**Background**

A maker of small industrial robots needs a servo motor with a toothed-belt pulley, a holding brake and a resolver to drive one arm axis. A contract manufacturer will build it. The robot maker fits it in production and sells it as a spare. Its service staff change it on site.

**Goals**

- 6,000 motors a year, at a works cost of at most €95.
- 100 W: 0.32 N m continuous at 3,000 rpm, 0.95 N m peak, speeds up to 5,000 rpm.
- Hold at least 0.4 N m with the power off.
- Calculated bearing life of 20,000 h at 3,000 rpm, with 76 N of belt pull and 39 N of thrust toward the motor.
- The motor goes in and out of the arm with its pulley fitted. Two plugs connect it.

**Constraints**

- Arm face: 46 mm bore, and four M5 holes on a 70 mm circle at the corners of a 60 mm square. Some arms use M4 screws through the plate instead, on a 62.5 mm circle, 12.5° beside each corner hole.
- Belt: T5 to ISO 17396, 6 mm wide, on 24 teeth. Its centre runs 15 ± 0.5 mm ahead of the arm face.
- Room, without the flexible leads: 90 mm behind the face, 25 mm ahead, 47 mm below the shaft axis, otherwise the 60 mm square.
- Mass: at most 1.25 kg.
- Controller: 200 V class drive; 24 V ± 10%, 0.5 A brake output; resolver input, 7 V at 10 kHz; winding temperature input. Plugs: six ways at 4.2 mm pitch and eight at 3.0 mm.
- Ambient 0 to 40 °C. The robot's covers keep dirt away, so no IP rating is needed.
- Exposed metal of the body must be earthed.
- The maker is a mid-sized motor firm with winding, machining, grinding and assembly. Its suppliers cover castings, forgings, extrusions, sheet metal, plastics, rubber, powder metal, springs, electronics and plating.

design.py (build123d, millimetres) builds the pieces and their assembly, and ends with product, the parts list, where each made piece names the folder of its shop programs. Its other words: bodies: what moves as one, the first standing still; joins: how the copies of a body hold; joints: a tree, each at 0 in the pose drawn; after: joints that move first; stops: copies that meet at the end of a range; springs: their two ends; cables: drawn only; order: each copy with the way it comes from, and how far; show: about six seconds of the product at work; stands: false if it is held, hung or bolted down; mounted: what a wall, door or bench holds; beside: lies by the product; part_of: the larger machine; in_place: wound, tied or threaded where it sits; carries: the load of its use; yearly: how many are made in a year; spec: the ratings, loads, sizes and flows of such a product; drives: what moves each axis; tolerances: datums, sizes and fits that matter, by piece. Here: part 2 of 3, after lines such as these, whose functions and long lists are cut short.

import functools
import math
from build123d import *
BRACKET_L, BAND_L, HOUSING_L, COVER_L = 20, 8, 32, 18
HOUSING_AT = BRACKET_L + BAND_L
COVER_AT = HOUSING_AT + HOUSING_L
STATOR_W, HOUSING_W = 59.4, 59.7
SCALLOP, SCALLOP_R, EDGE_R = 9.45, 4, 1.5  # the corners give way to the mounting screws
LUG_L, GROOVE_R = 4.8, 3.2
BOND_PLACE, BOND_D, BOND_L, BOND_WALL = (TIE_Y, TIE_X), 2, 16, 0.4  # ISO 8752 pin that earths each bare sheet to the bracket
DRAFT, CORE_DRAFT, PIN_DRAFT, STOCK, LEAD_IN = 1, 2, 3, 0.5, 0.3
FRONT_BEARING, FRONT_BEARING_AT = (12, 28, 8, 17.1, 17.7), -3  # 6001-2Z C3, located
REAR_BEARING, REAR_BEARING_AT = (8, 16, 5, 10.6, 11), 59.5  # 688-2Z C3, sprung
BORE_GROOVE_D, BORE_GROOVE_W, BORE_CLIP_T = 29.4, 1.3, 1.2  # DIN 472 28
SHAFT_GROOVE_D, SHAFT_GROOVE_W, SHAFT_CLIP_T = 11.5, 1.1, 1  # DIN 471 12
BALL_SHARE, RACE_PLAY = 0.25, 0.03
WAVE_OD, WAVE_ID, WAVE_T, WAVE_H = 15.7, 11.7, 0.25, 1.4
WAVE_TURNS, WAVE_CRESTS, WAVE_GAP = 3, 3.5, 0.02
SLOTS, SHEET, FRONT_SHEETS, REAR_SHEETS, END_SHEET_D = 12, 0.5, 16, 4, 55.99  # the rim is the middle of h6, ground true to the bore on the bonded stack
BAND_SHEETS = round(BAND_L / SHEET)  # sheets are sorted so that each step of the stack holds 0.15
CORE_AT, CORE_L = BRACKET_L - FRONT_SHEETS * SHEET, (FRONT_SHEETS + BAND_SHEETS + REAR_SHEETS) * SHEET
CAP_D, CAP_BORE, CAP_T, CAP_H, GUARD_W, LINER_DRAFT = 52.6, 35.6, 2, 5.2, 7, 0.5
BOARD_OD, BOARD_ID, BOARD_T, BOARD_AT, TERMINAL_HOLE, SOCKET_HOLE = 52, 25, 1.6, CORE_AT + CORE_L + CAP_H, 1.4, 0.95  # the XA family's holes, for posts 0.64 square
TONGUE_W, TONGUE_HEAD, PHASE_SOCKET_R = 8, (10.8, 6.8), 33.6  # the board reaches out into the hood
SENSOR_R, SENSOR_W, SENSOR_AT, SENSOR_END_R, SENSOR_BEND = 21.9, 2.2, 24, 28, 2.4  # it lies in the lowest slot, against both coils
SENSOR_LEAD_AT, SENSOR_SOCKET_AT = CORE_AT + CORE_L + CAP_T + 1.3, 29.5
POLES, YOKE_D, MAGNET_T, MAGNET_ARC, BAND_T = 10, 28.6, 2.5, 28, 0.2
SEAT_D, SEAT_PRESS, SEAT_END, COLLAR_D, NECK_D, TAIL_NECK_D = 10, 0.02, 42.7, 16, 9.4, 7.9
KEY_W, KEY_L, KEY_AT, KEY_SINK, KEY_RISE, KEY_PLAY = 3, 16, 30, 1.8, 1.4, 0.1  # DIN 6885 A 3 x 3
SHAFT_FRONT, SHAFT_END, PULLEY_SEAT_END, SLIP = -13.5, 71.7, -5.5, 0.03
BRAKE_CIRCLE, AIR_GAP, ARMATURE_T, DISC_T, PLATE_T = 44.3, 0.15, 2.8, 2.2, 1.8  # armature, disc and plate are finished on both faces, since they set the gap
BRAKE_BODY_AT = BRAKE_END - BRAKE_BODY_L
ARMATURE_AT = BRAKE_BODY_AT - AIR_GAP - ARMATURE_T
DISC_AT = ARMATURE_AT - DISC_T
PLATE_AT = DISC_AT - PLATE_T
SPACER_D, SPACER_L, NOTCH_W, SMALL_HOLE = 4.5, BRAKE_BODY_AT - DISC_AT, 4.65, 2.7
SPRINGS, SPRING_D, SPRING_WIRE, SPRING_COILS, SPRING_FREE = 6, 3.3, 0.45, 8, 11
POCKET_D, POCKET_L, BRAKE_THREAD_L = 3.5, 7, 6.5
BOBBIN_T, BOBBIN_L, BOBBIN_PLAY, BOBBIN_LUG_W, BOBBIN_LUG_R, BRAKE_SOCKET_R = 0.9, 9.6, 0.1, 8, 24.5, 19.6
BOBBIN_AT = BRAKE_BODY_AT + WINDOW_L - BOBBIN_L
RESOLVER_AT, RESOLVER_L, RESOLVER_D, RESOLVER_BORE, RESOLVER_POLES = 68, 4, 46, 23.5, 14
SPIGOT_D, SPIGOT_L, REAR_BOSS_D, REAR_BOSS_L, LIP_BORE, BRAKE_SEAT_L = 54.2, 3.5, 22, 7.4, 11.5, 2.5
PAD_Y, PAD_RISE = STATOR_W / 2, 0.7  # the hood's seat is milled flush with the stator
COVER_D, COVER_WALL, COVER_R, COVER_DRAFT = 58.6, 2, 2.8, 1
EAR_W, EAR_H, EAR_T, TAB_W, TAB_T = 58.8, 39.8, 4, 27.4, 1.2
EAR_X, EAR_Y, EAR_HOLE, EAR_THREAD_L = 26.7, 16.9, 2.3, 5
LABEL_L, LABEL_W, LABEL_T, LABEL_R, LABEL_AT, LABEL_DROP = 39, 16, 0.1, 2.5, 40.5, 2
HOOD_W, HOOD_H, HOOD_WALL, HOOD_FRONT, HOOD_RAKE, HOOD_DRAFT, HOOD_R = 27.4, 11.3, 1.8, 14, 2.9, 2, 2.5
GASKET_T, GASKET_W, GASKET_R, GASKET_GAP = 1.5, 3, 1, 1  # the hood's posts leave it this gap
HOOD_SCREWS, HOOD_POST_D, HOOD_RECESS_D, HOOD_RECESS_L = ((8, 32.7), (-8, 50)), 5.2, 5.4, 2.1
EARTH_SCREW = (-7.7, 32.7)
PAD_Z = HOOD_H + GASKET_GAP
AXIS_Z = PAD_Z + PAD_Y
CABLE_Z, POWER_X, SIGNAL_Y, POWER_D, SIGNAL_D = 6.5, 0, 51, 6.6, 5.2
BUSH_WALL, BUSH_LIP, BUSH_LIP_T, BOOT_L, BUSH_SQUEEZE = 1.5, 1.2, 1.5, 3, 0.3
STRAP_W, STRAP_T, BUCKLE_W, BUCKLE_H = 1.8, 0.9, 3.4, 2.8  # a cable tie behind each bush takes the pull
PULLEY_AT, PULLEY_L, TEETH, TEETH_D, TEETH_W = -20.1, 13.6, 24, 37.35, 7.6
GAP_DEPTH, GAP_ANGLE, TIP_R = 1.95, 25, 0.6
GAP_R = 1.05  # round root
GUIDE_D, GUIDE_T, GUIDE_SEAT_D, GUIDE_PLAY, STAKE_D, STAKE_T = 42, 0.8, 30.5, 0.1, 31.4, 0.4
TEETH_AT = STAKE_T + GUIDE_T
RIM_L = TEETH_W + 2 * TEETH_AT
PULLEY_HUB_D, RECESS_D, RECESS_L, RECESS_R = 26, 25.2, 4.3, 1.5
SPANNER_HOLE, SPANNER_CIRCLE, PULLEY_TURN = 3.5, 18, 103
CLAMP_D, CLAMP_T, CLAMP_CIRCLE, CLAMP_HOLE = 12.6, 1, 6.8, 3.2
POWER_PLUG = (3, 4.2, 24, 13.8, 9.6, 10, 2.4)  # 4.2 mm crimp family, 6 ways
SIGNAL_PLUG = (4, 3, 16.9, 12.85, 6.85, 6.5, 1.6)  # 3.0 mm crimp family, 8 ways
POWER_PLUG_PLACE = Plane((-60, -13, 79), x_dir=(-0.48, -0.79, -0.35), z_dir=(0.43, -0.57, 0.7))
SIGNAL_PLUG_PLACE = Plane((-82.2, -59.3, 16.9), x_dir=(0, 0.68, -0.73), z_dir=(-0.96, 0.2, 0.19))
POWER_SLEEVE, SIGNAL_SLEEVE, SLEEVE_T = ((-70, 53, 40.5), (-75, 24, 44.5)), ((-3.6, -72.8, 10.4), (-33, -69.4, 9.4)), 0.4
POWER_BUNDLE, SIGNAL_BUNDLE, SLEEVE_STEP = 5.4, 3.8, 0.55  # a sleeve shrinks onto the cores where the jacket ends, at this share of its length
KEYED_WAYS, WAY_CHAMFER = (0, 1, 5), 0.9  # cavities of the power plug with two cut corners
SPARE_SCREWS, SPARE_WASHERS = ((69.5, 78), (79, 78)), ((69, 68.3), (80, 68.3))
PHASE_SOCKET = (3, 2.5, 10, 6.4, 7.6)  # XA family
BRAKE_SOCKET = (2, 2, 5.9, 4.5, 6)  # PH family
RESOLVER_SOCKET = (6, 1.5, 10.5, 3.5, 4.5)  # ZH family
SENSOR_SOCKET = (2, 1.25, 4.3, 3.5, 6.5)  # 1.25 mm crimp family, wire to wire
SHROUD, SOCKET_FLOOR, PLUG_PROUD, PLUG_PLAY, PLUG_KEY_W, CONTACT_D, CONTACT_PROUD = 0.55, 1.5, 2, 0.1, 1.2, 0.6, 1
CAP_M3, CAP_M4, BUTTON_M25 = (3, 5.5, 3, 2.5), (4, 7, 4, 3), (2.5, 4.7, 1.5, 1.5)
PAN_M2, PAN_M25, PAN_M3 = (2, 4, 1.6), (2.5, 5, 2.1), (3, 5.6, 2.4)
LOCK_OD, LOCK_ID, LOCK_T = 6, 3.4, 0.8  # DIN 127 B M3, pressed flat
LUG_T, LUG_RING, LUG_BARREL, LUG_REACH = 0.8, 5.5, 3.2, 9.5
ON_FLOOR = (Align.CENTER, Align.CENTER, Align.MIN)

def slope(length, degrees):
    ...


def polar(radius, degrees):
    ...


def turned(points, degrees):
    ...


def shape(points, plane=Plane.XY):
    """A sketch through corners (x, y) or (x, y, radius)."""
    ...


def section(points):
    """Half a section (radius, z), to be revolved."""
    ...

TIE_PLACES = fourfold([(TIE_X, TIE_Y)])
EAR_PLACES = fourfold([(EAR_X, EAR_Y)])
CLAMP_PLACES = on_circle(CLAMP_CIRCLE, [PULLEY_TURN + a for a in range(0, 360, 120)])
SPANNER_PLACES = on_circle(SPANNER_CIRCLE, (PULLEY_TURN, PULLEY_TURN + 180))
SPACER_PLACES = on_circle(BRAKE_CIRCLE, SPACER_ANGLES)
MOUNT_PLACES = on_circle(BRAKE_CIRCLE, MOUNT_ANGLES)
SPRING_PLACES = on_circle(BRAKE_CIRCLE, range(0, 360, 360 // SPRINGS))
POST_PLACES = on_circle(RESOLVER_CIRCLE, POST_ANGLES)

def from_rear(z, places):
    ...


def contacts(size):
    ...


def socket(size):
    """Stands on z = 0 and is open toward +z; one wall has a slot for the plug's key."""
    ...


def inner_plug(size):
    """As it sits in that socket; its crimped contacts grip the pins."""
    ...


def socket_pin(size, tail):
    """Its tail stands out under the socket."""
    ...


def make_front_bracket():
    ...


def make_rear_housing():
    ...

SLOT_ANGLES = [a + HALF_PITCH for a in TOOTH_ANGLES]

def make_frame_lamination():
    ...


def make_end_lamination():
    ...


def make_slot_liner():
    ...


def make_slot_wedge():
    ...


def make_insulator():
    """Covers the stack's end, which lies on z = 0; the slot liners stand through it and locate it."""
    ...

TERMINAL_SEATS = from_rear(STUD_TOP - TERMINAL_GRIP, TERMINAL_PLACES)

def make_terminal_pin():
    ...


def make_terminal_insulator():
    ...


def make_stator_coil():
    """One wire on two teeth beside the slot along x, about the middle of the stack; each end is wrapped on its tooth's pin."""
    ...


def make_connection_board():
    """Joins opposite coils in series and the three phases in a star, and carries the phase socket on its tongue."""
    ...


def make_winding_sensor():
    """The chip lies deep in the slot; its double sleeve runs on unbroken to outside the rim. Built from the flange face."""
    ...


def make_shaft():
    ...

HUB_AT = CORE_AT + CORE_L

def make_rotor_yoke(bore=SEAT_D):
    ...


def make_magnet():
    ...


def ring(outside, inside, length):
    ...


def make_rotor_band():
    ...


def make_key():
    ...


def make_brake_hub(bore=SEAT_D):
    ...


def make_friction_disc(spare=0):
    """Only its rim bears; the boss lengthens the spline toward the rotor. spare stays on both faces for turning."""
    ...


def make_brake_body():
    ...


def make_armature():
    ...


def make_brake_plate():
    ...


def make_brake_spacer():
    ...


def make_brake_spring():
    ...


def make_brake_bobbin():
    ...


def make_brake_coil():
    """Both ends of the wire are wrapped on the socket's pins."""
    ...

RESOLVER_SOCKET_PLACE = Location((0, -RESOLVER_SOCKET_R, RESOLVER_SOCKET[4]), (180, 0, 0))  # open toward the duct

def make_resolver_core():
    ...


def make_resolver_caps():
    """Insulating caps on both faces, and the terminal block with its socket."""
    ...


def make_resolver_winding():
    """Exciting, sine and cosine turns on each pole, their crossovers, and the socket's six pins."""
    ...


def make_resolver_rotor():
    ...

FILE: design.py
# ---------------------------------------------------------------- cover, hood and label

def cover_room(wall=COVER_WALL):
    inner = COVER_D / 2 - wall
    return section([(0, 0), (inner, 0), (inner - slope(COVER_L - wall, COVER_DRAFT), COVER_L - wall, COVER_R - wall), (0, COVER_L - wall)])


@functools.cache
def make_cover():
    with BuildPart() as cover:
        revolve(cover_room(0), Axis.Z)
        with BuildSketch():
            RectangleRounded(EAR_W, EAR_H, EDGE_R)
        extrude(amount=EAR_T, taper=DRAFT)
        with BuildSketch():
            RectangleRounded(TAB_W, EAR_W, 1)
        extrude(amount=TAB_T)
        revolve(cover_room(), Axis.Z, mode=Mode.SUBTRACT)
        with Locations(*from_rear(EAR_T, EAR_PLACES)):
            Hole(EAR_HOLE / 2, EAR_T)
    return cover.part


def hood_shell(inset=0):
    """The hood's outside, or what lies a wall's thickness inside it."""
    with BuildPart() as shell:
        for z in (inset, HOOD_H):
            side, front = inset + slope(HOOD_H - z, HOOD_DRAFT), HOOD_FRONT + inset + HOOD_RAKE * (1 - z / HOOD_H)
            with BuildSketch(Plane.XY.offset(z)):
                with Locations((0, front)):
                    RectangleRounded(HOOD_W - 2 * side, COVER_AT - side - front, HOOD_R - inset * 0.8, align=(Align.CENTER, Align.MIN))
        loft(ruled=True)
    return shell.part


HOOD_LEAN = slope(HOOD_H - CABLE_Z, HOOD_DRAFT)
# The middle of each bush on the outside of its wall; z points out along the cable, y up.
POWER_EXIT = Plane((POWER_X, COVER_AT - HOOD_LEAN, CABLE_Z), x_dir=(-1, 0, 0), z_dir=(0, 1, 0))
SIGNAL_EXIT = Plane((HOOD_W / 2 - HOOD_LEAN, SIGNAL_Y, CABLE_Z), x_dir=(0, 1, 0), z_dir=(1, 0, 0))


def notch_outline(cable, lip=0):
    """A drafted notch from the hood's floor to its rim, about the cable's middle."""
    half, top, bottom = cable / 2 + BUSH_WALL + lip, HOOD_H - CABLE_Z, HOOD_WALL - CABLE_Z
    foot = half - slope(top - bottom, PIN_DRAFT)
    return [(half, top), (-half, top), (-foot, bottom, 2), (foot, bottom, 2)]


def hood_notches(through=2 * HOOD_WALL):
    with BuildPart() as notches:
        for plane, cable in ((POWER_EXIT, POWER_D), (SIGNAL_EXIT, SIGNAL_D)):
            extrude(shape(notch_outline(cable), plane), through, both=True)
    return notches.part


@functools.cache
def make_cable_hood():
    with BuildPart() as hood:
        add(hood_shell())
        fillet(hood.faces().sort_by(Axis.Z)[0].edges(), 1.2)
        add(hood_shell(HOOD_WALL), mode=Mode.SUBTRACT)
        # screw posts over sunk heads; they stand on the housing, and so limit the gasket's squeeze
        seat, post = HOOD_RECESS_L + HOOD_WALL, HOOD_POST_D / 2
        with Locations(*from_rear(HOOD_WALL, HOOD_SCREWS)):
            Cone(post + 1.4, post + 1.3, seat - HOOD_WALL, align=ON_FLOOR)
        add(hood_shell(), mode=Mode.INTERSECT)
        with Locations(*from_rear(seat, HOOD_SCREWS)):
            Cone(post + slope(PAD_Z - seat, DRAFT), post, PAD_Z - seat, align=ON_FLOOR)
        with Locations(*HOOD_SCREWS):
            Cone(HOOD_RECESS_D / 2 + 0.1, HOOD_RECESS_D / 2, HOOD_RECESS_L, align=ON_FLOOR, mode=Mode.SUBTRACT)
        with Locations(*from_rear(HOOD_RECESS_L, HOOD_SCREWS)):
            Cone(SMALL_HOLE / 2, SMALL_HOLE / 2 + 0.15, PAD_Z - HOOD_RECESS_L, align=ON_FLOOR, mode=Mode.SUBTRACT)
        add(hood_notches(), mode=Mode.SUBTRACT)
    return hood.part


def make_hood_gasket():
    """Closed-cell foam on the hood's whole rim; it takes up the steps between bracket, stator and housing."""
    with BuildPart() as gasket:
        with BuildSketch():
            RectangleRounded(HOOD_W, COVER_AT - HOOD_FRONT, HOOD_R)
            RectangleRounded(HOOD_W - 2 * GASKET_W, COVER_AT - HOOD_FRONT - 2 * GASKET_W, GASKET_R, mode=Mode.SUBTRACT)
        extrude(amount=GASKET_T)
    return gasket.part


def bush(cable):
    """Fills a notch of the hood up to the gasket, and is tight on its cable; z = 0 is the wall's outside."""
    boot = cable / 2 + BUSH_WALL + 0.7
    with BuildPart() as rubber:
        extrude(shape(notch_outline(cable)), -HOOD_WALL)
        extrude(shape(notch_outline(cable, BUSH_LIP), Plane.XY.offset(-HOOD_WALL)), -BUSH_LIP_T)
        revolve(section([(0, 0), (boot, 0), (boot, 1), (cable / 2 + 1, BOOT_L), (0, BOOT_L)]), Axis.Z)
        Hole((cable - BUSH_SQUEEZE) / 2)
    return rubber.part


def make_power_bush():
    return bush(POWER_D)


def make_signal_bush():
    return bush(SIGNAL_D)


def make_label():
    with BuildPart() as label:
        with BuildSketch():
            RectangleRounded(LABEL_L, LABEL_W, LABEL_R)
        extrude(amount=LABEL_T)
    return label.part


# ---------------------------------------------------------------- pulley

PULLEY_WEB = SHAFT_FRONT - PULLEY_AT
RECESS_CONTOUR = [(RECESS_D / 2 + 0.5, 0), (RECESS_D / 2, 0.5), (RECESS_D / 2, RECESS_L, RECESS_R), (0, RECESS_L)]
PULLEY_BORE_CONTOUR = [(FRONT_BEARING[0] / 2 + LEAD_IN, PULLEY_L), (FRONT_BEARING[0] / 2, PULLEY_L - LEAD_IN), (FRONT_BEARING[0] / 2, PULLEY_WEB), (0, PULLEY_WEB)]
FURROW_R, FURROW_W = GUIDE_SEAT_D / 2 - 0.65, 1
FURROW_DEPTH = round(STAKE_T * (STAKE_D**2 - GUIDE_SEAT_D**2) / 4 / FURROW_R / FURROW_W, 2)  # gives the metal that is rolled over a flange


GAP_CENTRE = TEETH_D / 2 - GAP_DEPTH + GAP_R


def tooth_flank():
    """Of the gap along x: where the straight flank leaves the root and meets the tip's radius, where that ends, and its centre."""
    along, across = Vector(*polar(1, GAP_ANGLE)), Vector(*polar(1, GAP_ANGLE + 90))
    root = Vector(GAP_CENTRE, 0) + across * GAP_R
    start, reach = root + across * TIP_R, TEETH_D / 2 - TIP_R
    centre = start + along * (math.sqrt(reach**2 - start.dot(across) ** 2) - start.dot(along))
    return [(p.X, p.Y) for p in (root, centre - across * TIP_R, centre * (TEETH_D / 2 / reach), centre)]


def toothed_outline():
    upper = tooth_flank()[:3]
    with BuildSketch() as outline:
        with BuildLine():
            for k in range(TEETH):
                angle, pitch = 360 * k / TEETH, 360 / TEETH
                lower, (root, flank, tip) = turned([(x, -y) for x, y in upper], angle), turned(upper, angle)
                RadiusArc(lower[2], lower[1], -TIP_R)
                Line(lower[1], lower[0])
                RadiusArc(lower[0], root, GAP_R)
                Line(root, flank)
                RadiusArc(flank, tip, -TIP_R)
                RadiusArc(tip, turned(lower, pitch)[2], -TEETH_D / 2)
        make_face()
        Circle(GUIDE_SEAT_D / 2, mode=Mode.SUBTRACT)
    return outline.sketch


def pulley_rim(staked):
    """From the front face to the rear one, before or after the flanges are staked."""
    seat = GUIDE_SEAT_D / 2
    lip = [(FURROW_R - FURROW_W / 2, 0), (FURROW_R, FURROW_DEPTH), (FURROW_R + FURROW_W / 2, 0), (STAKE_D / 2, 0), (STAKE_D / 2, STAKE_T), (seat, STAKE_T)]
    front = lip if staked else [(seat, 0)]
    return front + [(r, RIM_L - z) for r, z in reversed(front)]


def make_pulley(staked=True):
    hub = PULLEY_HUB_D / 2
    with BuildPart() as pulley:
        revolve(section([*RECESS_CONTOUR[::-1], *pulley_rim(staked), (hub, RIM_L), (hub, PULLEY_L - LEAD_IN), (hub - LEAD_IN, PULLEY_L), *PULLEY_BORE_CONTOUR]), Axis.Z)
        with BuildSketch(Plane.XY.offset(TEETH_AT)):
            add(toothed_outline())
        extrude(amount=TEETH_W)
        with Locations(*CLAMP_PLACES):
            Hole(CLAMP_HOLE / 2)
        with Locations(*SPANNER_PLACES):  # a pin spanner holds it here
            Hole(SPANNER_HOLE / 2)
    return pulley.part


def make_pulley_flange():
    return ring(GUIDE_D, GUIDE_SEAT_D + GUIDE_PLAY, GUIDE_T)


def make_clamp_plate():
    with BuildPart() as plate:
        Cylinder(CLAMP_D / 2, CLAMP_T, align=ON_FLOOR)
        with Locations(*CLAMP_PLACES):
            Hole(CLAMP_HOLE / 2)
    return plate.part


# ---------------------------------------------------------------- bought parts

def socket_screw(size, length):
    d, head, high, key = size
    with BuildPart() as screw:
        Cylinder(head / 2, high, align=ON_FLOOR)
        chamfer(screw.edges().sort_by(Axis.Z)[-1], d / 10) if high == d else fillet(screw.edges().sort_by(Axis.Z)[-1], 0.8 * high)
        with BuildSketch():
            Circle(d / 2)
        extrude(amount=-length)
        with BuildSketch(Plane.XY.offset(high)):
            RegularPolygon(key / 2, 6, major_radius=False)
        extrude(amount=-0.55 * high, mode=Mode.SUBTRACT)
    return screw.part


def pan_screw(size, length):
    d, head, high = size
    with BuildPart() as screw:
        revolve(section([(0, -length), (d / 2, -length), (d / 2, 0), (head / 2, 0), (head / 2, high, 0.55 * high), (0, high)]), Axis.Z)
        with BuildSketch(Plane.XY.offset(high)):
            Rectangle(d, d / 5)
            Rectangle(d / 5, d)
        extrude(amount=-high / 2, mode=Mode.SUBTRACT)
    return screw.part


def ball_row(size, play=0):
    """The room that the balls sweep."""
    bore, outside, width = size[:3]
    with BuildPart() as row:
        with Locations((0, 0, width / 2)):
            Torus((bore + outside) / 4, BALL_SHARE * (outside - bore) / 2 + play)
    return row.part


def inner_ring(size):
    with BuildPart() as inner:
        add(ring(size[3], size[0], size[2]))
        add(ball_row(size, RACE_PLAY), mode=Mode.SUBTRACT)
    return inner.part


def outer_ring(size):
    """With the balls, which hold it to the inner ring along the axis."""
    with BuildPart() as outer:
        add(ring(size[1], size[4], size[2]))
        add(ball_row(size))
    return outer.part


def make_bore_circlip():
    outer, lug, back, hole, gap = BORE_GROOVE_D / 2, 4.8, 2.9, 2, 5.4
    with BuildPart() as clip:
        with BuildSketch():
            Circle(outer)
            with Locations((0, -0.2 * back)):
                Circle(outer - 0.8 * back, mode=Mode.SUBTRACT)
            with Locations((0, -outer + lug)):
                Rectangle(gap + 4 * hole, lug, align=(Align.CENTER, Align.MAX))
            Circle(outer, mode=Mode.INTERSECT)
            Rectangle(gap, 2 * outer, align=(Align.CENTER, Align.MAX), mode=Mode.SUBTRACT)
            with Locations(*[(side * (gap / 2 + hole), -outer + lug - hole) for side in (-1, 1)]):
                Circle(hole / 2, mode=Mode.SUBTRACT)
        extrude(amount=BORE_CLIP_T)
    return clip.part


def make_shaft_circlip():
    inner, lug, back, hole, gap = SHAFT_GROOVE_D / 2, 3.3, 1.8, 1.7, 3.3
    with BuildPart() as clip:
        with BuildSketch():
            with Locations((0, 0.2 * back)):
                Circle(inner + 0.8 * back)
            with Locations((0, -0.6 * inner)):
                Rectangle(gap + 4 * hole, inner + lug, align=(Align.CENTER, Align.MAX))
            Circle(inner + lug, mode=Mode.INTERSECT)
            Circle(inner, mode=Mode.SUBTRACT)
            Rectangle(gap, 2 * (inner + lug), align=(Align.CENTER, Align.MAX), mode=Mode.SUBTRACT)
            with Locations(*[(side * (gap / 2 + hole), -inner - hole / 2) for side in (-1, 1)]):
                Circle(hole / 2, mode=Mode.SUBTRACT)
        extrude(amount=SHAFT_CLIP_T)
    return clip.part


def make_bond_pin():
    with BuildPart() as pin:
        Cylinder(BOND_D / 2, BOND_L, align=ON_FLOOR)
        chamfer(pin.edges().filter_by(GeomType.CIRCLE), BOND_WALL / 2)
        Hole(BOND_D / 2 - BOND_WALL)
        Box(0.24, BOND_D, BOND_L, align=(Align.CENTER, Align.MIN, Align.MIN), mode=Mode.SUBTRACT)
    return pin.part


def wave_height(degrees):
    """The wire's underside: each crest carries a trough of the next turn, and both end turns sit level."""
    turn, step = degrees / 360, WAVE_T + WAVE_GAP
    rise = (WAVE_H - WAVE_T - step) / (WAVE_TURNS - 1)
    trough = step + rise * (turn - 1) if turn > 1 else 0
    crest = rise * turn if turn < WAVE_TURNS - 1 else WAVE_H - WAVE_T
    return (crest + trough) / 2 - polar((crest - trough) / 2, WAVE_CRESTS * degrees)[0]


def make_wave_washer():
    rims = [Edge.make_spline([(*polar(d / 2, a), wave_height(a)) for a in range(0, 360 * WAVE_TURNS + 1, 10)]) for d in (WAVE_ID, WAVE_OD)]
    with BuildPart() as washer:
        extrude(Face.make_surface_from_curves(*rims), amount=WAVE_T, dir=(0, 0, 1))
    return washer.part


def make_lock_washer():
    with BuildPart() as washer:
        add(ring(LOCK_OD, LOCK_ID, LOCK_T))
        with Locations(Location((LOCK_OD / 2, 0, LOCK_T / 2), (30, 0, 0))):
            Box(LOCK_OD / 2, 0.25, 4 * LOCK_T, mode=Mode.SUBTRACT)
    return washer.part


def make_earth_lug():
    with BuildPart() as lug:
        with BuildSketch():
            Circle(LUG_RING / 2)
            Rectangle(LUG_REACH, LUG_BARREL - 1, align=(Align.MIN, Align.CENTER))
            Circle(CLAMP_HOLE / 2, mode=Mode.SUBTRACT)
        extrude(amount=LUG_T)
        with BuildSketch(Plane.YZ.offset(LUG_REACH)):
            with Locations((0, LUG_BARREL / 2 + 0.1)):
                Circle(LUG_BARREL / 2)
                Circle(LUG_BARREL / 2 - LUG_T, mode=Mode.SUBTRACT)
        extrude(amount=-LUG_REACH / 2)
    return lug.part


def ways(plug):
    columns, pitch = plug[:2]
    return [((k - (columns - 1) / 2) * pitch, row * pitch / 2) for row in (-1, 1) for k in range(columns)]


def plug_housing(plug, ribs=False, keyed=()):
    """The mating face lies on z = 0, the wires enter from -z."""
    columns, pitch, long, wide, high, deep, contact = plug
    with BuildPart() as housing:
        with BuildSketch():
            RectangleRounded(wide, high, 0.3)
        extrude(amount=-deep - 1.5)
        with BuildSketch():
            RectangleRounded(columns * pitch + 0.3, 2 * pitch + 0.3, 0.3)
        extrude(amount=-long)
        # catch for the latch
        extrude(shape([(high / 2, -0.6), (high / 2 + 1.3, -2.8), (high / 2 + 1.3, -3.6), (high / 2, -3.6)], Plane.YZ), pitch / 3, both=True)
        if ribs:
            with Locations((-wide / 2 + 0.5, 0, -long), (wide / 2 - 0.5, 0, -long)):
                Box(1, high + 1.4, long / 2, align=ON_FLOOR)
        half = (pitch - 0.45) / 2
        with BuildSketch():
            for k, way in enumerate(ways(plug)):
                with Locations(way):
                    if k in keyed:
                        add(shape([(half, half), (-half, half), (-half, WAY_CHAMFER - half), (WAY_CHAMFER - half, -half), (half - WAY_CHAMFER, -half), (half, WAY_CHAMFER - half)]))
                    else:
                        RectangleRounded(2 * half, 2 * half, 0.4)
        extrude(amount=-deep, mode=Mode.SUBTRACT)
        with BuildSketch(Plane.XY.offset(-long)):
            with Locations(*ways(plug)):
                Rectangle(pitch - 0.7, pitch - 0.7)
        extrude(amount=long / 6, mode=Mode.SUBTRACT)
        with Locations(*ways(plug)):
            Hole(contact / 2)
    return housing.part


def plug_contact(plug):
    long, deep, barrel = plug[2], plug[5], plug[6] / 2
    with BuildPart() as contact:
        revolve(section([(0, -long * 5 / 6), (barrel, -long * 5 / 6), (barrel, -deep), (0.45 * barrel, -deep), (0.45 * barrel, -2.5), (0, -1.8)]), Axis.Z)
    return contact.part


TIE_INSIDE = HOOD_WALL + BUSH_LIP_T + BUCKLE_W


def cable_tie(cable):
    """Drawn tight round a jacket; its buckle bears on the bush's lip."""
    with BuildPart() as tie:
        with Locations((0, 0, (BUCKLE_W - STRAP_W) / 2)):
            add(ring(cable + 2 * STRAP_T, cable, STRAP_W))
        with Locations((-cable / 2 - 0.1, 0)):
            Box(BUCKLE_H, BUCKLE_W, BUCKLE_W, align=(Align.MAX, Align.CENTER, Align.MIN))
    return tie.part


def shrink_sleeve(cable, bundle, ends):
    long = math.dist(*ends)
    inside = [(cable / 2, 0), (cable / 2, SLEEVE_STEP * long), (bundle / 2, SLEEVE_STEP * long + bundle / 2), (bundle / 2, long)]
    with BuildPart() as sleeve:
        revolve(section(inside + [(r + SLEEVE_T, z) for r, z in reversed(inside)]), Axis.Z)
    return sleeve.part


# ---------------------------------------------------------------- assembly

MOTOR = Plane((0, 0, AXIS_Z), x_dir=(-1, 0, 0), z_dir=(0, 1, 0))
FORWARD = Rot(0, 180, 0)
DOWN = Rot(180, 0, 0)
EARTH_LUG = Pos(*EARTH_SCREW, PAD_Z) * DOWN * Rot(0, 0, -90)


def at(station, place=(0, 0), turn=0):
    return MOTOR.location * Pos(*place, station) * Rot(0, 0, turn)


def point(station, place=(0, 0)):
    return [round(v, 3) for v in at(station, place).position]


def heading(ends):
    return (Vector(*ends[1]) - Vector(*ends[0])).normalized()


PHASE_PLACE = at(BOARD_AT + BOARD_T, (0, -PHASE_SOCKET_R))
BRAKE_PLACE = at(BOBBIN_AT + BOBBIN_T + BRAKE_SOCKET[3] / 2, (0, -BRAKE_SOCKET_R)) * Rot(90, 0, 0)
RESOLVER_PLACE = at(RESOLVER_AT) * RESOLVER_SOCKET_PLACE
SENSOR_PLACE = at(SENSOR_SOCKET_AT, (0, -PAD_Y - SENSOR_SOCKET[3] / 2)) * DOWN

if __name__ == "__main__":
    frame_sheet, end_sheet, coil, magnet = make_frame_lamination(), make_end_lamination(), make_stator_coil(), make_magnet()
    liner, wedge, terminal_pin = make_slot_liner(), make_slot_wedge(), make_terminal_pin()
    phase_pin, brake_pin, sensor_pin = socket_pin(PHASE_SOCKET, BOARD_T + CONTACT_PROUD), socket_pin(BRAKE_SOCKET, 0), socket_pin(SENSOR_SOCKET, 0)
    spring, spacer, guide, lock_washer = make_brake_spring(), make_brake_spacer(), make_pulley_flange(), make_lock_washer()
    tie_screw, pulley_screw, plate_screw, spare_screw = socket_screw(CAP_M3, 20), socket_screw(CAP_M3, 10), socket_screw(BUTTON_M25, 12), socket_screw(CAP_M4, 12)
    brake_screw, resolver_screw, hood_screw, cover_screw = pan_screw(PAN_M25, 10), pan_screw(PAN_M25, 8), pan_screw(PAN_M25, 14), pan_screw(PAN_M2, 8)
    power_contact, signal_contact, spare_washer = plug_contact(POWER_PLUG), plug_contact(SIGNAL_PLUG), ring(9, 4.3, 0.8)
    resolver_end = RESOLVER_AT + RESOLVER_L
    label_x = HOUSING_W / 2 - slope(LABEL_AT - HOUSING_AT + STOCK, DRAFT)
    assembly = Compound(children=[
        at(0) * make_front_bracket(),  # Front bracket-1
        at(HOUSING_AT) * make_rear_housing(),  # Rear housing-1
        at(COVER_AT) * make_cover(),  # Cover-1
        *[at(BRACKET_L + k * SHEET) * frame_sheet for k in range(BAND_SHEETS)],  # Stator lamination
        *[at(CORE_AT + k * SHEET) * end_sheet for k in range(FRONT_SHEETS)],  # End lamination
        *[at(HOUSING_AT + k * SHEET) * end_sheet for k in range(REAR_SHEETS)],  # End lamination
        *[at(CORE_AT - CAP_T, turn=a) * liner for a in SLOT_ANGLES],  # Slot liner
        *[at(CORE_AT - CAP_T, turn=a) * wedge for a in SLOT_ANGLES],  # Slot wedge
        at(CORE_AT) * FORWARD * make_insulator(),  # Insulator-1
        at(CORE_AT + CORE_L) * make_terminal_insulator(),  # Terminal insulator-1
        *[at(CORE_AT + CORE_L) * seat * terminal_pin for seat in TERMINAL_SEATS],  # Terminal pin
        *[at(CORE_AT + CORE_L / 2, turn=a) * coil for a in SLOT_ANGLES[::2]],  # Stator coil
        at(BOARD_AT) * make_connection_board(),  # Connection board-1
        PHASE_PLACE * socket(PHASE_SOCKET),  # Phase socket-1
        *[PHASE_PLACE * Pos(x, 0) * phase_pin for x in contacts(PHASE_SOCKET)],  # Phase pin
        PHASE_PLACE * inner_plug(PHASE_SOCKET),  # Phase plug-1
        at(0) * make_winding_sensor(),  # Winding sensor-1
        SENSOR_PLACE * socket(SENSOR_SOCKET),  # Sensor socket-1
        *[SENSOR_PLACE * Pos(x, 0) * sensor_pin for x in contacts(SENSOR_SOCKET)],  # Sensor pin
        SENSOR_PLACE * inner_plug(SENSOR_SOCKET),  # Sensor plug-1
        at(HOUSING_AT - BOND_L, BOND_PLACE) * make_bond_pin(),  # Bond pin-1
        *[at(HOUSING_AT + LUG_L, p) * lock_washer for p in TIE_PLACES],  # Lock washer
        *[at(HOUSING_AT + LUG_L + LOCK_T, p) * tie_screw for p in TIE_PLACES],  # Tie screw
        at(0) * make_shaft(),  # Shaft-1
        at(KEY_AT, (0, SEAT_D / 2 - KEY_SINK)) * Plane((0, 0, 0), x_dir=(0, 0, 1), z_dir=(0, 1, 0)).location * make_key(),  # Key-1
        at(CORE_AT) * make_rotor_yoke(),  # Rotor yoke-1
        *[at(CORE_AT, turn=a) * magnet for a in range(0, 360, 360 // POLES)],  # Rotor magnet
        at(CORE_AT) * make_rotor_band(),  # Rotor band-1
        at(FRONT_BEARING_AT) * inner_ring(FRONT_BEARING),  # Front bearing inner ring-1
        at(FRONT_BEARING_AT) * outer_ring(FRONT_BEARING),  # Front bearing outer ring-1
        at(FRONT_BEARING_AT - BORE_CLIP_T) * make_bore_circlip(),  # Bore circlip-1
        at(FRONT_BEARING_AT - SHAFT_CLIP_T) * make_shaft_circlip(),  # Shaft circlip-1
        at(REAR_BEARING_AT) * inner_ring(REAR_BEARING),  # Rear bearing inner ring-1
        at(REAR_BEARING_AT) * outer_ring(REAR_BEARING),  # Rear bearing outer ring-1
        at(REAR_BEARING_AT + REAR_BEARING[2]) * make_wave_washer(),  # Wave washer-1
        at(HUB_AT) * make_brake_hub(),  # Brake hub-1
        at(DISC_AT) * make_friction_disc(),  # Friction disc-1
        at(PLATE_AT) * make_brake_plate(),  # Brake plate-1
        at(ARMATURE_AT) * make_armature(),  # Brake armature-1
        at(BRAKE_BODY_AT) * make_brake_body(),  # Brake body-1
        at(BOBBIN_AT) * make_brake_bobbin(),  # Brake bobbin-1
        at(BOBBIN_AT + BOBBIN_T) * make_brake_coil(),  # Brake coil-1
        BRAKE_PLACE * socket(BRAKE_SOCKET),  # Brake socket-1
        *[BRAKE_PLACE * Pos(x, 0) * brake_pin for x in contacts(BRAKE_SOCKET)],  # Brake pin
        BRAKE_PLACE * inner_plug(BRAKE_SOCKET),  # Brake plug-1
        *[at(BRAKE_BODY_AT - AIR_GAP, p) * spring for p in SPRING_PLACES],  # Brake spring
        *[at(DISC_AT, p) * spacer for p in SPACER_PLACES],  # Brake spacer
        *[at(PLATE_AT, p) * FORWARD * plate_screw for p in SPACER_PLACES],  # Plate screw, thread lock
        *[at(COVER_AT + SPIGOT_L, p) * brake_screw for p in MOUNT_PLACES],  # Brake screw, thread lock
        at(RESOLVER_AT) * make_resolver_core(),  # Resolver stator-1
        at(RESOLVER_AT) * make_resolver_caps(),  # Resolver caps-1
        at(RESOLVER_AT) * make_resolver_winding(),  # Resolver winding-1
        RESOLVER_PLACE * inner_plug(RESOLVER_SOCKET),  # Resolver plug-1
        at(RESOLVER_AT) * make_resolver_rotor(),  # Resolver rotor-1
        at(resolver_end) * ring(9, 3.2, 0.8),  # End washer-1
        at(resolver_end + 0.8) * pan_screw(PAN_M3, 6),  # End screw, thread lock-1
        *[at(resolver_end, p) * resolver_screw for p in POST_PLACES],  # Resolver screw, thread lock
        *[at(COVER_AT + EAR_T, p) * cover_screw for p in EAR_PLACES],  # Cover screw
        at(PULLEY_AT) * make_pulley(),  # Pulley-1
        *[at(PULLEY_AT + z) * guide for z in (STAKE_T, TEETH_AT + TEETH_W)],  # Pulley flange
        at(PULLEY_AT + RECESS_L - CLAMP_T) * make_clamp_plate(),  # Clamp plate-1
        *[at(PULLEY_AT + RECESS_L - CLAMP_T, p) * FORWARD * pulley_screw for p in CLAMP_PLACES],  # Pulley screw, thread lock
        Pos(0, 0, 0) * make_cable_hood(),  # Cable hood-1
        Pos(0, (HOOD_FRONT + COVER_AT) / 2, PAD_Z - GASKET_T) * make_hood_gasket(),  # Hood gasket-1
        POWER_EXIT.location * make_power_bush(),  # Power bush-1
        SIGNAL_EXIT.location * make_signal_bush(),  # Signal bush-1
        POWER_EXIT.location * Pos(0, 0, -TIE_INSIDE) * Rot(0, 0, 180) * cable_tie(POWER_D),  # Power cable tie-1
        SIGNAL_EXIT.location * Pos(0, 0, -TIE_INSIDE) * cable_tie(SIGNAL_D),  # Signal cable tie-1
        *[Pos(*p, HOOD_RECESS_L) * DOWN * hood_screw for p in HOOD_SCREWS],  # Hood screw
        EARTH_LUG * make_earth_lug(),  # Earth lug-1
        EARTH_LUG * Pos(0, 0, LUG_T) * lock_washer,  # Lock washer-5
        EARTH_LUG * Pos(0, 0, LUG_T + LOCK_T) * pan_screw(PAN_M3, 5),  # Earth screw-1
        at(LABEL_AT, (label_x, -LABEL_DROP)) * Rot(0, 90 - DRAFT, 0) * make_label(),  # Label-1
        POWER_PLUG_PLACE.location * plug_housing(POWER_PLUG, keyed=KEYED_WAYS),  # Power plug-1
        *[POWER_PLUG_PLACE.location * Pos(*p) * power_contact for p in ways(POWER_PLUG)],  # Power contact
        SIGNAL_PLUG_PLACE.location * plug_housing(SIGNAL_PLUG, ribs=True),  # Signal plug-1
        *[SIGNAL_PLUG_PLACE.location * Pos(*p) * signal_contact for p in ways(SIGNAL_PLUG)],  # Signal contact
        Plane(POWER_SLEEVE[0], z_dir=heading(POWER_SLEEVE)).location * shrink_sleeve(POWER_D, POWER_BUNDLE, POWER_SLEEVE),  # Power sleeve-1
        Plane(SIGNAL_SLEEVE[0], z_dir=heading(SIGNAL_SLEEVE)).location * shrink_sleeve(SIGNAL_D, SIGNAL_BUNDLE, SIGNAL_SLEEVE),  # Signal sleeve-1
        *[Pos(*p, CAP_M4[2]) * DOWN * spare_screw for p in SPARE_SCREWS],  # Mounting screw
        *[Pos(*p) * spare_washer for p in SPARE_WASHERS],  # Mounting washer
    ])


def copies(name, count, first=1):
    return [f"{name}-{k}" for k in range(first, first + count)]


def made(folder, material, finish, **more):
    return {"folder": folder, "material": material, "finish": finish, **more}

def bought(name, material, finish, grams, **more):
    return {"bought": name, "material": material, "finish": finish, "grams": grams, **more}


def put(names, way, travel):
    return {"put": [names] if isinstance(names, str) else names, "from": list(way), "travel": travel}


def wound(name):
    return {"put": [name], "in_place": "wound"}


def route(d, finish, points, headings=None):
    """A cable through points on the frame; headings gives its direction at some of them."""
    spots = [Vector(*p) for p in points]
    legs = [b - a for a, b in zip(spots, spots[1:])]
    along = [legs[0], *[a.normalized() * b.length + b.normalized() * a.length for a, b in zip(legs, legs[1:])], legs[-1]]
    for k, way in (headings or {}).items():
        along[k] = Vector(*way)
    return {"d": d, "finish": finish, "through": [["frame", [round(v, 2) for v in p], [round(v, 3) for v in h.normalized()]] for p, h in zip(spots, along)]}


def jacket_end(sleeve):
    return Vector(*sleeve[0]) * (1 - SLEEVE_STEP) + Vector(*sleeve[1]) * SLEEVE_STEP


def jacket(d, gate, points, sleeve):
    """From its tie to the step of its sleeve."""
    inside, outside = (gate.from_local_coords((0, 0, z)) for z in (-TIE_INSIDE, BOOT_L))
    return route(d, "black rubber", [inside, outside, *points, sleeve[0], jacket_end(sleeve)], {0: gate.z_dir, 1: gate.z_dir, -2: heading(sleeve), -1: heading(sleeve)})


def crimps(place, size):
    """Where the cores leave an inner plug, and which way."""
    return [((place * Pos(x, 0, size[4] + PLUG_PROUD)).position, Plane(place).z_dir) for x in contacts(size)]


def core_to_bush(d, colour, start, way, gate, place):
    """From its crimp into the jacket; way lists points, each with its heading."""
    stops = [start, *way, (gate.from_local_coords((*place, (BUCKLE_W - STRAP_W) / 2 - TIE_INSIDE)), gate.z_dir)]
    return route(d, colour, [p for p, _ in stops], dict(enumerate(h for _, h in stops)))


def core_to_plug(d, colour, sleeve, place, plug, way, gather):
    """From the end of the jacket to the crimp of its contact."""
    aside = (place.x_dir * way[0] + place.y_dir * way[1]) * gather
    points = [jacket_end(sleeve) + aside, Vector(*sleeve[1]) + aside, *[place.from_local_coords((*way, -plug[2] * f)) for f in (1, 5 / 6)]]
    return route(d, colour, points, {0: heading(sleeve), 1: heading(sleeve), 2: place.z_dir})


# Electrics. The drive, the brake's output and the stop circuit are in the robot's controller. Each core ends in a keyed plug or a lug under the hood.
# Motor: three phases from the servo drive, 200 V class, 0.8 A rated, 2.5 A peak; red, white and black cores to the socket on the board's tongue.
# Earth: green core to its own screw on the housing; the tie screws carry it on to the bracket, and the bond pin to each bare sheet.
# Brake: 24 V, 0.33 A from the controller's brake output, which has the diode; blue and yellow cores to the socket on the bobbin. Six springs close it with 52 N.
#   Hot and at 21.6 V the coil pulls with 150 N across a new gap, 107 N across the widest new one, and 75 N when wear has opened it to 0.25.
# Resolver: 7 V, 10 kHz, 50 mA from the controller's resolver input; three pairs for excitation, sine and cosine.
# Winding sensor: Pt1000, 1 mA from the same input, on the fourth pair; the drive stops at 130 C. Its sleeve and all cores are insulated for 600 V and 150 C.
FRONT, REAR, UP, BELOW = (0, -1, 0), (0, 1, 0), (0, 0, 1), (0, 0, -1)
RED, WHITE, BLACK, GREEN, BLUE, YELLOW = [f"{c} plastic" for c in ("#d42a2a", "white", "black", "#5f8a35", "#2559b8", "#e0b428")]
SIGNAL_COLOURS = [f"{c} plastic" for c in ("#c9c49a", "#2f3a30", "#a5523c", "#9aa878", "#5b7fae", "#d8d4c0", "#8a8f84", "#b8a868")]
POWER_CORE_D, BRAKE_CORE_D, SIGNAL_CORE_D = 1.6, 1.2, 0.8  # AWG 22, AWG 26 and AWG 30
PHASE_CRIMPS, BRAKE_CRIMPS = crimps(PHASE_PLACE, PHASE_SOCKET), crimps(BRAKE_PLACE, BRAKE_SOCKET)
RESOLVER_CRIMPS, SENSOR_CRIMPS = crimps(RESOLVER_PLACE, RESOLVER_SOCKET), crimps(SENSOR_PLACE, SENSOR_SOCKET)
EARTH_CRIMP = ((EARTH_LUG * Pos(LUG_REACH - 1, 0, LUG_BARREL / 2 + 0.1)).position, REAR)
POWER_LEADS = [  # diameter, colour, crimp, way under the hood, place in the jacket
    (POWER_CORE_D, RED, PHASE_CRIMPS[0], [], (-2.1, 0.6)),
    (POWER_CORE_D, WHITE, PHASE_CRIMPS[1], [], (0, 0.3)),
    (POWER_CORE_D, BLACK, PHASE_CRIMPS[2], [], (2.1, 0.6)),
    (POWER_CORE_D, GREEN, EARTH_CRIMP, [((-4.8, 47.8, 7.8), (1.5, 1, -1.4))], (1.5, -1.2)),
    *[(BRAKE_CORE_D, colour, crimp, [(crimp[0] + crimp[1] * 1.7, BELOW)], (x, 2.1)) for colour, crimp, x in zip((BLUE, YELLOW), BRAKE_CRIMPS, (-0.7, 0.7))],
]
BUNDLE = [(x, y) for x in (0.9, 0, -0.9) for y in (0.45, -0.45)]
SIGNAL_LEADS = [  # the resolver's cores gather in the duct and drop through the window; the sensor's turn back under the board's tongue
    *[(crimp, [((2.3 + x, 58.6, 19.6 + y), FRONT), ((2.3 + x, 55.3 - y, 16.3), BELOW), ((3.2 + x, 52.7 - y, 10.6), (0.3, -0.45, -0.85))], (-y, x + 0.5)) for crimp, (x, y) in zip(RESOLVER_CRIMPS, BUNDLE)],
    *[(crimp, [((1.5 + x, 18, 7.5), (0.2, 0, -1)), ((2.3 + x, 21, 4.4), (0.1, 1, -0.2)), ((2.7 + x, 34, 2.6), REAR), ((3.3 + x, 47, 3.3), (0.2, 1, 0.2))], (-x, -1.4)) for crimp, x in zip(SENSOR_CRIMPS, (0.45, -0.45))],
]
CABLES = [
    jacket(POWER_D, POWER_EXIT, [(-1, 74.5, 5.5), (-3.8, 87, 5.7), (-8, 100.5, 12), (-18, 109, 25.5), (-30, 106, 36), (-46, 95.5, 40), (-57, 84, 40), (-65.5, 68, 40)], POWER_SLEEVE),
    jacket(SIGNAL_D, SIGNAL_EXIT, [(29, 48.5, 8), (39.5, 40, 7), (47, 26.5, 6.5), (52, 7.5, 6.5), (52.5, -12.5, 7), (47.5, -35, 8.5), (37, -51.5, 8.5), (23, -63, 9), (10.5, -70, 10)], SIGNAL_SLEEVE),
    *[core_to_bush(d, colour, crimp, way, POWER_EXIT, place) for d, colour, crimp, way, place in POWER_LEADS],
    *[core_to_bush(SIGNAL_CORE_D, colour, crimp, way, SIGNAL_EXIT, place) for colour, (crimp, way, place) in zip(SIGNAL_COLOURS, SIGNAL_LEADS)],
    *[route(SIGNAL_CORE_D, WHITE, [point(SENSOR_LEAD_AT, (side * SIGNAL_CORE_D / 2, -SENSOR_END_R)), (SENSOR_PLACE * Pos(x, 0)).position], {0: BELOW, 1: FRONT}) for side, x in zip((-1, 1), contacts(SENSOR_SOCKET))],
    *[core_to_plug(BRAKE_CORE_D if colour in (BLUE, YELLOW) else POWER_CORE_D, colour, POWER_SLEEVE, POWER_PLUG_PLACE, POWER_PLUG, way, 0.39) for colour, way in zip((BLACK, GREEN, RED, BLUE, WHITE, YELLOW), ways(POWER_PLUG))],
    *[core_to_plug(SIGNAL_CORE_D, colour, SIGNAL_SLEEVE, SIGNAL_PLUG_PLACE, SIGNAL_PLUG, way, 0.3) for colour, way in zip(SIGNAL_COLOURS, ways(SIGNAL_PLUG))],
]

INNER_PLASTIC, INNER_RATING = "PA6-GF30 V0", "rated to 130 C"  # sockets and plugs inside bear the heat at which the drive stops
RESOLVER = f"variable reluctance resolver 5X, 46 x 4, 7 V 10 kHz, with keyed socket 1.5 mm pitch, 6 ways, {INNER_RATING}"
PHASE_HEADER, BRAKE_HEADER = f"keyed header 2.5 mm pitch, 3 ways, 250 V 3 A, {INNER_RATING}", f"keyed header 2.0 mm pitch, 2 ways, 100 V 2 A, {INNER_RATING}"
SENSOR_HEADER = f"keyed wire-to-wire socket 1.25 mm pitch, 2 ways, 125 V 1 A, {INNER_RATING}"
FRONT_BEARING_TYPE = "deep-groove ball bearing 6001-2Z C3, 12 x 28 x 8, 5.1 kN, high-temperature grease"
REAR_BEARING_TYPE = "deep-groove ball bearing 688-2Z C3, 8 x 16 x 5, 1.6 kN, high-temperature grease"
STACK = copies("End lamination", FRONT_SHEETS) + copies("Stator lamination", BAND_SHEETS) + copies("End lamination", REAR_SHEETS, FRONT_SHEETS + 1)
COILS, MAGNETS = copies("Stator coil", SLOTS // 2), copies("Rotor magnet", POLES)
LINERS, WEDGES, TERMINALS, CAPS = copies("Slot liner", SLOTS), copies("Slot wedge", SLOTS), copies("Terminal pin", SLOTS), ["Insulator-1", "Terminal insulator-1"]
PHASE_PINS, BRAKE_PINS, SENSOR_PINS = copies("Phase pin", PHASE_SOCKET[0]), copies("Brake pin", BRAKE_SOCKET[0]), copies("Sensor pin", SENSOR_SOCKET[0])
FRONT_RINGS, REAR_RINGS = ["Front bearing inner ring-1", "Front bearing outer ring-1"], ["Rear bearing inner ring-1", "Rear bearing outer ring-1"]

product = {
    "name": "Robot axis servo motor 100 W with brake, resolver and timing pulley",
    "yearly": 6000,
    "part_of": "industrial robot arm",
    "stands": False,
    "mounted": ["Front bracket-1"],
    "beside": copies("Mounting screw", 2) + copies("Mounting washer", 2),
    "pieces": {
        "Front bracket": made("front_bracket", "aluminium A380", "aluminium"),
        "Rear housing": made("rear_housing", "aluminium A380", "#9d9995 cast aluminium"),
        "Cover": made("cover", "PBT-GF30 V0", "#303033 plastic"),
        "Stator lamination": made("stator_lamination", "electrical steel M400-50A", "#48484c blackened steel"),
        "End lamination": made("end_lamination", "electrical steel M400-50A", "steel"),
        "Slot liner": made("slot_liner", "PET", "#f1ead2 plastic", flexible=True),  # class F laminate of aramid paper and PET
        "Slot wedge": made("slot_wedge", "PET", "#f1ead2 plastic", flexible=True),
        "Insulator": made("insulator", "PA6-GF30 V0", "#e8e2d0 plastic"),
        "Terminal insulator": made("terminal_insulator", "PA6-GF30 V0", "#e8e2d0 plastic"),
        "Terminal pin": bought("necked terminal pin 1 x 6 for moulding in, tinned brass", "brass", "tinned", 0.04),
        "Stator coil": bought("enamelled copper wire 0.30, class F, 2 x 90 turns, 2.7 ohm", "copper", "copper", 7),
        "Connection board": made("connection_board", "FR4", "green"),
        "Phase socket": bought(PHASE_HEADER, INNER_PLASTIC, "white plastic", 0.25),
        "Phase pin": bought(PHASE_HEADER, "brass", "tinned", 0.02),
        "Phase plug": bought(f"keyed crimp plug with its contacts, 2.5 mm pitch, 3 ways, 250 V 3 A, {INNER_RATING}", INNER_PLASTIC, "white plastic", 0.45),
        "Winding sensor": bought("Pt1000 winding sensor in a double sleeve, reinforced insulation for 600 V, 2.2 x 1.6", "PET", "white plastic", 0.12),
        "Sensor socket": bought(SENSOR_HEADER, INNER_PLASTIC, "white plastic", 0.06),
        "Sensor pin": bought(SENSOR_HEADER, "brass", "tinned", 0.01),
        "Sensor plug": bought(f"keyed crimp plug with its contacts, 1.25 mm pitch, 2 ways, 125 V 1 A, {INNER_RATING}", INNER_PLASTIC, "white plastic", 0.07),
        "Bond pin": bought("slotted spring pin ISO 8752 2 x 16, heavy duty, 2.82 kN", "spring steel", "oiled spring steel", 0.236, flexible=True),
        "Lock washer": bought("spring lock washer M3, DIN 127 B, 3.4 x 6 x 0.8", "zinc steel", "zinc steel", 0.114),
        "Tie screw": {"bought": "ISO4762 M3x20", "finish": "zinc steel"},
        "Shaft": made("shaft", "steel C45", "steel"),
        "Key": bought("parallel key DIN6885 A 3 x 3 x 16, steel C45", "steel C45", "bright steel", 1.08),
        "Rotor yoke": made("rotor_yoke", "sintered steel", "steel"),
        "Rotor magnet": bought("arc magnet NdFeB N42SH, R16.8 x R14.3 x 18, 28 degrees", "neodymium", "nickel", 2.56),
        "Rotor band": bought("aramid roving in epoxy, 0.2 thick", "aramid", "#c9a23a plastic", 0.53, flexible=True),  # soft only until it is cured on the magnets
        "Front bearing inner ring": bought(FRONT_BEARING_TYPE, "bearing steel 100Cr6", "steel", 5.4),
        "Front bearing outer ring": bought(FRONT_BEARING_TYPE, "bearing steel 100Cr6", "steel", 16.6),
        "Bore circlip": bought("bore circlip DIN 472 28 x 1.2, groove 29.4 x 1.3", "spring steel", "blackened spring steel", 1.777),
        "Shaft circlip": bought("shaft circlip DIN 471 12 x 1, groove 11.5 x 1.1", "spring steel", "blackened spring steel", 0.496),
        "Rear bearing inner ring": bought(REAR_BEARING_TYPE, "bearing steel 100Cr6", "steel", 1.1),
        "Rear bearing outer ring": bought(REAR_BEARING_TYPE, "bearing steel 100Cr6", "steel", 2.9),
        "Wave washer": bought("crest-to-crest wave spring washer for a 16 bore, 15.7 x 11.7 x 0.25, 3 turns, 2.6 free, 49 N at 1.65", "spring steel", "bright steel", 0.51, flexible=True),
        "Brake hub": made("brake_hub", "sintered steel", "steel"),
        "Friction disc": made("friction_disc", "bakelite", "#4a3a2c plastic"),  # filled phenolic lining
        "Brake plate": made("brake_plate", "steel DC01", "nickel"),
        "Brake armature": made("brake_armature", "steel DC01", "nickel"),
        "Brake body": made("brake_body", "sintered steel", "steel"),  # a soft magnetic iron powder
        "Brake bobbin": made("brake_bobbin", "PA6-GF30 V0", "#e8e2d0 plastic"),
        "Brake coil": bought("enamelled copper wire 0.18, class F, 1040 turns, 72 ohm, 24 V 8 W", "copper", "copper", 24),
        "Brake socket": bought(BRAKE_HEADER, INNER_PLASTIC, "white plastic", 0.09),
        "Brake pin": bought(BRAKE_HEADER, "brass", "tinned", 0.01),
        "Brake plug": bought(f"keyed crimp plug with its contacts, 2.0 mm pitch, 2 ways, 100 V 2 A, {INNER_RATING}", INNER_PLASTIC, "white plastic", 0.15),
        "Brake spring": made("brake_spring", "spring steel", "spring steel"),
        "Brake spacer": made("brake_spacer", "stainless steel 303", "stainless steel"),
        "Plate screw, thread lock": {"bought": "ISO7380 M2.5x12"},
        "Brake screw, thread lock": {"bought": "ISO7045 M2.5x10"},
        "Resolver stator": bought(RESOLVER, "laminated silicon steel", "steel", 31),
        "Resolver caps": bought(RESOLVER, "PBT", "black plastic", 1.3),
        "Resolver winding": bought(RESOLVER, "copper", "copper", 6.5),
        "Resolver rotor": bought(RESOLVER, "laminated silicon steel", "steel", 10.4),
        "Resolver plug": bought(f"keyed crimp plug with its contacts, 1.5 mm pitch, 6 ways, 50 V 1 A, {INNER_RATING}", INNER_PLASTIC, "white plastic", 0.17),
        "End washer": bought("large or penny washer ISO7093 M3, 9 x 0.8, zinc steel", "mild steel", "zinc steel", 0.35),
        "End screw, thread lock": {"bought": "ISO7045 M3x6"},
        "Resolver screw, thread lock": {"bought": "ISO7045 M2.5x8"},
        "Cover screw": {"bought": "ISO7045 M2x8", "finish": "blackened steel"},
        "Pulley": made("pulley", "mild steel S235", "bright zinc steel", set=True),
        "Pulley flange": made("pulley_flange", "steel DC01", "zinc steel"),
        "Clamp plate": made("clamp_plate", "steel DC01", "blackened steel"),
        "Pulley screw, thread lock": {"bought": "ISO4762 M3x10", "finish": "blackened steel"},
        "Cable hood": made("cable_hood", "PBT-GF30 V0", "#303033 plastic"),
        "Hood gasket": made("hood_gasket", "foam", "black foam"),
        "Power bush": made("power_bush", "rubber NBR", "black rubber"),
        "Signal bush": made("signal_bush", "rubber NBR", "black rubber"),
        "Power cable tie": bought("cable tie 1.8 x 71, heat-stabilised, 80 N", "PA6", "black plastic", 0.08, flexible=True),
        "Signal cable tie": bought("cable tie 1.8 x 71, heat-stabilised, 80 N", "PA6", "black plastic", 0.07, flexible=True),
        "Hood screw": {"bought": "ISO7045 M2.5x14"},
        "Earth lug": bought("bare crimp ring terminal M3, 0.5 mm2", "copper", "tinned", 0.5),
        "Earth screw": {"bought": "ISO7045 M3x5"},
        "Label": made("label", "PET", "#f0762c plastic", flexible=True),
        "Power plug": bought("crimp plug housing 4.2 mm pitch, 6 ways, 600 V 9 A", "PA6", "white plastic", 1.9),
        "Power contact": bought("crimp pin contact for 4.2 mm pitch, 9 A", "brass", "brass", 0.15),
        "Signal plug": bought("crimp plug housing 3.0 mm pitch, 8 ways, 250 V 5 A", "PA6", "black plastic", 1),
        "Signal contact": bought("crimp pin contact for 3.0 mm pitch, 5 A", "phosphor bronze", "tinned", 0.06),
        "Power sleeve": bought("heat-shrink tube 9.5 / 4.8, 30 long", "polyolefin", "black rubber", 0.3, flexible=True),
        "Signal sleeve": bought("heat-shrink tube 6.4 / 3.2, 30 long", "polyolefin", "black rubber", 0.2, flexible=True),
        "Mounting screw": {"bought": "ISO4762 M4x12", "finish": "zinc steel"},
        "Mounting washer": {"bought": "ISO7089 M4", "finish": "zinc steel"},
    },
    "bodies": {
        "frame": ["Front bracket-1"],
        "rotor": ["Shaft-1", "Key-1", "Rotor yoke-1", *MAGNETS, "Rotor band-1", FRONT_RINGS[0], REAR_RINGS[0], "Shaft circlip-1", "Brake hub-1",
                  "Friction disc-1",  # it also floats along the hub, by the air gap
                  "Resolver rotor-1", "End washer-1", "End screw, thread lock-1", "Pulley-1", *copies("Pulley flange", 2), "Clamp plate-1", *copies("Pulley screw, thread lock", 3)],
        "armature": ["Brake armature-1"],
    },
    "joins": [
        *[[a, b, "glue"] for a, b in zip(STACK, STACK[1:])],  # adhesive, put on after blueing
        *[["Bond pin-1", c, "press"] for c in ("Front bracket-1", *copies("Stator lamination", BAND_SHEETS))],  # it scrapes each hole bright
        [CAPS[0], STACK[0], "glue"], [CAPS[1], STACK[-1], "glue"],  # impregnating resin, here and on the films and the sensor
        *[[liner, cap, "glue"] for liner in LINERS for cap in CAPS], *[[w, liner, "glue"] for w, liner in zip(WEDGES, LINERS)],
        *[["Winding sensor-1", c, "glue"] for c in COILS[1:3]], ["Sensor socket-1", "Stator lamination-12", "glue"],
        *[[c, cap, "tie"] for c in COILS for cap in CAPS],
        *[[CAPS[1], p, "overmould"] for p in TERMINALS], *[[p, COILS[k // 2], "solder"] for k, p in enumerate(TERMINALS)],
        *[[p, "Connection board-1", "solder"] for p in TERMINALS + PHASE_PINS], *[[p, "Brake coil-1", "solder"] for p in BRAKE_PINS],
        *[[p, f"{name} plug-1", "press"] for name, pins in (("Phase", PHASE_PINS), ("Brake", BRAKE_PINS), ("Sensor", SENSOR_PINS), ("Resolver", ["Resolver winding-1"])) for p in pins],
        ["Rotor yoke-1", "Shaft-1", "press"], ["Brake hub-1", "Shaft-1", "press"],
        *[[m, "Rotor yoke-1", "glue"] for m in MAGNETS], *[["Rotor band-1", m, "glue"] for m in MAGNETS],
        [FRONT_RINGS[0], "Shaft-1", "press"], [REAR_RINGS[0], "Shaft-1", "press"],
        ["Bore circlip-1", "Front bracket-1", "snap"], ["Shaft circlip-1", "Shaft-1", "snap"],
        ["Brake coil-1", "Brake bobbin-1", "tie"], ["Brake bobbin-1", "Brake body-1", "glue"], ["Brake socket-1", "Brake bobbin-1", "glue"],
        *[["Pulley-1", f, "stake"] for f in copies("Pulley flange", 2)],
        ["Label-1", "Rear housing-1", "glue"], ["Hood gasket-1", "Rear housing-1", "glue"],
        *[[c, "Power plug-1", "press"] for c in copies("Power contact", 6)], *[[c, "Signal plug-1", "press"] for c in copies("Signal contact", 8)],  # latched by lances
    ],
    "joints": [
        {"name": "brake", "type": "slide", "on": "frame", "moves": "armature", "at": point(ARMATURE_AT), "axis": REAR, "range": [0, AIR_GAP]},  # its coil opens it
        {"name": "shaft", "type": "hinge", "on": "frame", "moves": "rotor", "at": point(0), "axis": REAR, "after": {"brake": AIR_GAP}},
    ],
    "stops": [{"joint": "brake", "at": 0, "between": ["Brake armature-1", "Friction disc-1"]}, {"joint": "brake", "at": AIR_GAP, "between": ["Brake armature-1", "Brake body-1"]}],
    "springs": [{"copy": c, "from": ["armature", point(BRAKE_BODY_AT - AIR_GAP, p)], "to": ["frame", point(BRAKE_BODY_AT + POCKET_L, p)]} for c, p in zip(copies("Brake spring", SPRINGS), SPRING_PLACES)],
    "drives": [{"joint": "shaft", "by": ["Stator lamination-8", "Rotor yoke-1"], "rated": 0.32, "peak": 0.95, "speed": 30000, "brake": True}],
    "cables": CABLES,
    "order": [
        {"put": ["Front bracket-1"]}, put(FRONT_RINGS, FRONT, 15), put("Bore circlip-1", FRONT, 8),
        # A sleeve presses the rear bearing on by its inner ring, and another carries the front one's while the shaft goes in.
        {"group": "rotor", "steps": [{"put": ["Shaft-1"]}, put("Key-1", UP, 6), put("Rotor yoke-1", REAR, 60), put(MAGNETS, REAR, 15), wound("Rotor band-1"),
                                     put("Brake hub-1", REAR, 45), put(REAR_RINGS, REAR, 15)]},
        put("@rotor", REAR, 55), put("Shaft circlip-1", FRONT, 14),
        {"group": "terminals", "steps": [{"put": TERMINALS}, put(CAPS[1], FRONT, 10)]},  # it is moulded round them
        {"group": "board", "steps": [{"put": ["Connection board-1"]}, put(["Phase socket-1", *PHASE_PINS], REAR, 5)]},
        {"group": "stator", "steps": [{"put": STACK[:1]}, *[put(s, REAR, 5) for s in STACK[1:]], put(LINERS, REAR, 22), put(CAPS[0], FRONT, 5), put("@terminals", REAR, 5),
                                      *[wound(c) for c in COILS], put(WEDGES, FRONT, 28), put("Winding sensor-1", REAR, 15), put("@board", REAR, 6),
                                      put(["Sensor socket-1", *SENSOR_PINS], BELOW, 5)]},
        put("@stator", REAR, 70), put("Bond pin-1", REAR, 18),
        {"group": "brake coil", "steps": [{"put": ["Brake bobbin-1"]}, put(["Brake socket-1", *BRAKE_PINS], BELOW, 6), wound("Brake coil-1")]},
        # A mandrel centres the disc while the plate is screwed down.
        {"group": "brake", "steps": [{"put": ["Brake body-1"]}, put("@brake coil", FRONT, 12), put(copies("Brake spring", SPRINGS), FRONT, 10), put(copies("Brake spacer", 3), FRONT, 5),
                                     put("Brake armature-1", FRONT, 8), put("Friction disc-1", FRONT, 6), put("Brake plate-1", FRONT, 5), put(copies("Plate screw, thread lock", 3), FRONT, 14)]},
        # Grease keeps the wave washer in its seat. The bearing slides into that seat before the hub meets the disc, and the shaft is turned until the spline drops in.
        {"group": "housing", "steps": [{"put": ["Rear housing-1"]}, put("Wave washer-1", FRONT, 40), put("@brake", FRONT, 35), put(copies("Brake screw, thread lock", 4), REAR, 14)]},
        put("@housing", REAR, 50), put(copies("Lock washer", 4), REAR, 32), put(copies("Tie screw", 4), REAR, 50),
        put("Resolver rotor-1", REAR, 8), put("End washer-1", REAR, 5), put("End screw, thread lock-1", REAR, 8),
        # The resolver's plug is passed through window and duct, and plugged in before the resolver is seated.
        {"group": "resolver", "steps": [{"put": ["Resolver stator-1", "Resolver caps-1", "Resolver winding-1"]}, put("Resolver plug-1", FRONT, 6)]},
        put("@resolver", REAR, 15), put(copies("Resolver screw, thread lock", 3), REAR, 12),
        put("Cover-1", REAR, 20), put(copies("Cover screw", 4), REAR, 25),
        put("Brake plug-1", BELOW, 12), put("Phase plug-1", REAR, 8), put("Sensor plug-1", FRONT, 7),
        put("Earth lug-1", BELOW, 6), put("Lock washer-5", BELOW, 6), put("Earth screw-1", BELOW, 8), put("Hood gasket-1", BELOW, 10),
        # Bushes and ties are on the cables; the hood goes over them, and comes off without pulling a core.
        put(["Power bush-1", "Signal bush-1"], BELOW, 10), {"put": ["Power cable tie-1", "Signal cable tie-1"], "in_place": "tied"},
        put("Cable hood-1", BELOW, 14), put(copies("Hood screw", 2), BELOW, 16),
        {"group": "pulley", "steps": [{"put": ["Pulley-1"]}, put("Pulley flange-1", FRONT, 5), put("Pulley flange-2", REAR, 8)]},
        put("@pulley", FRONT, 10), put("Clamp plate-1", FRONT, 8), put(copies("Pulley screw, thread lock", 3), FRONT, 16),
        put("Label-1", (-1, 0, 0), 5),
        put("Power sleeve-1", heading(POWER_SLEEVE), 35), put("Signal sleeve-1", heading(SIGNAL_SLEEVE), 35),
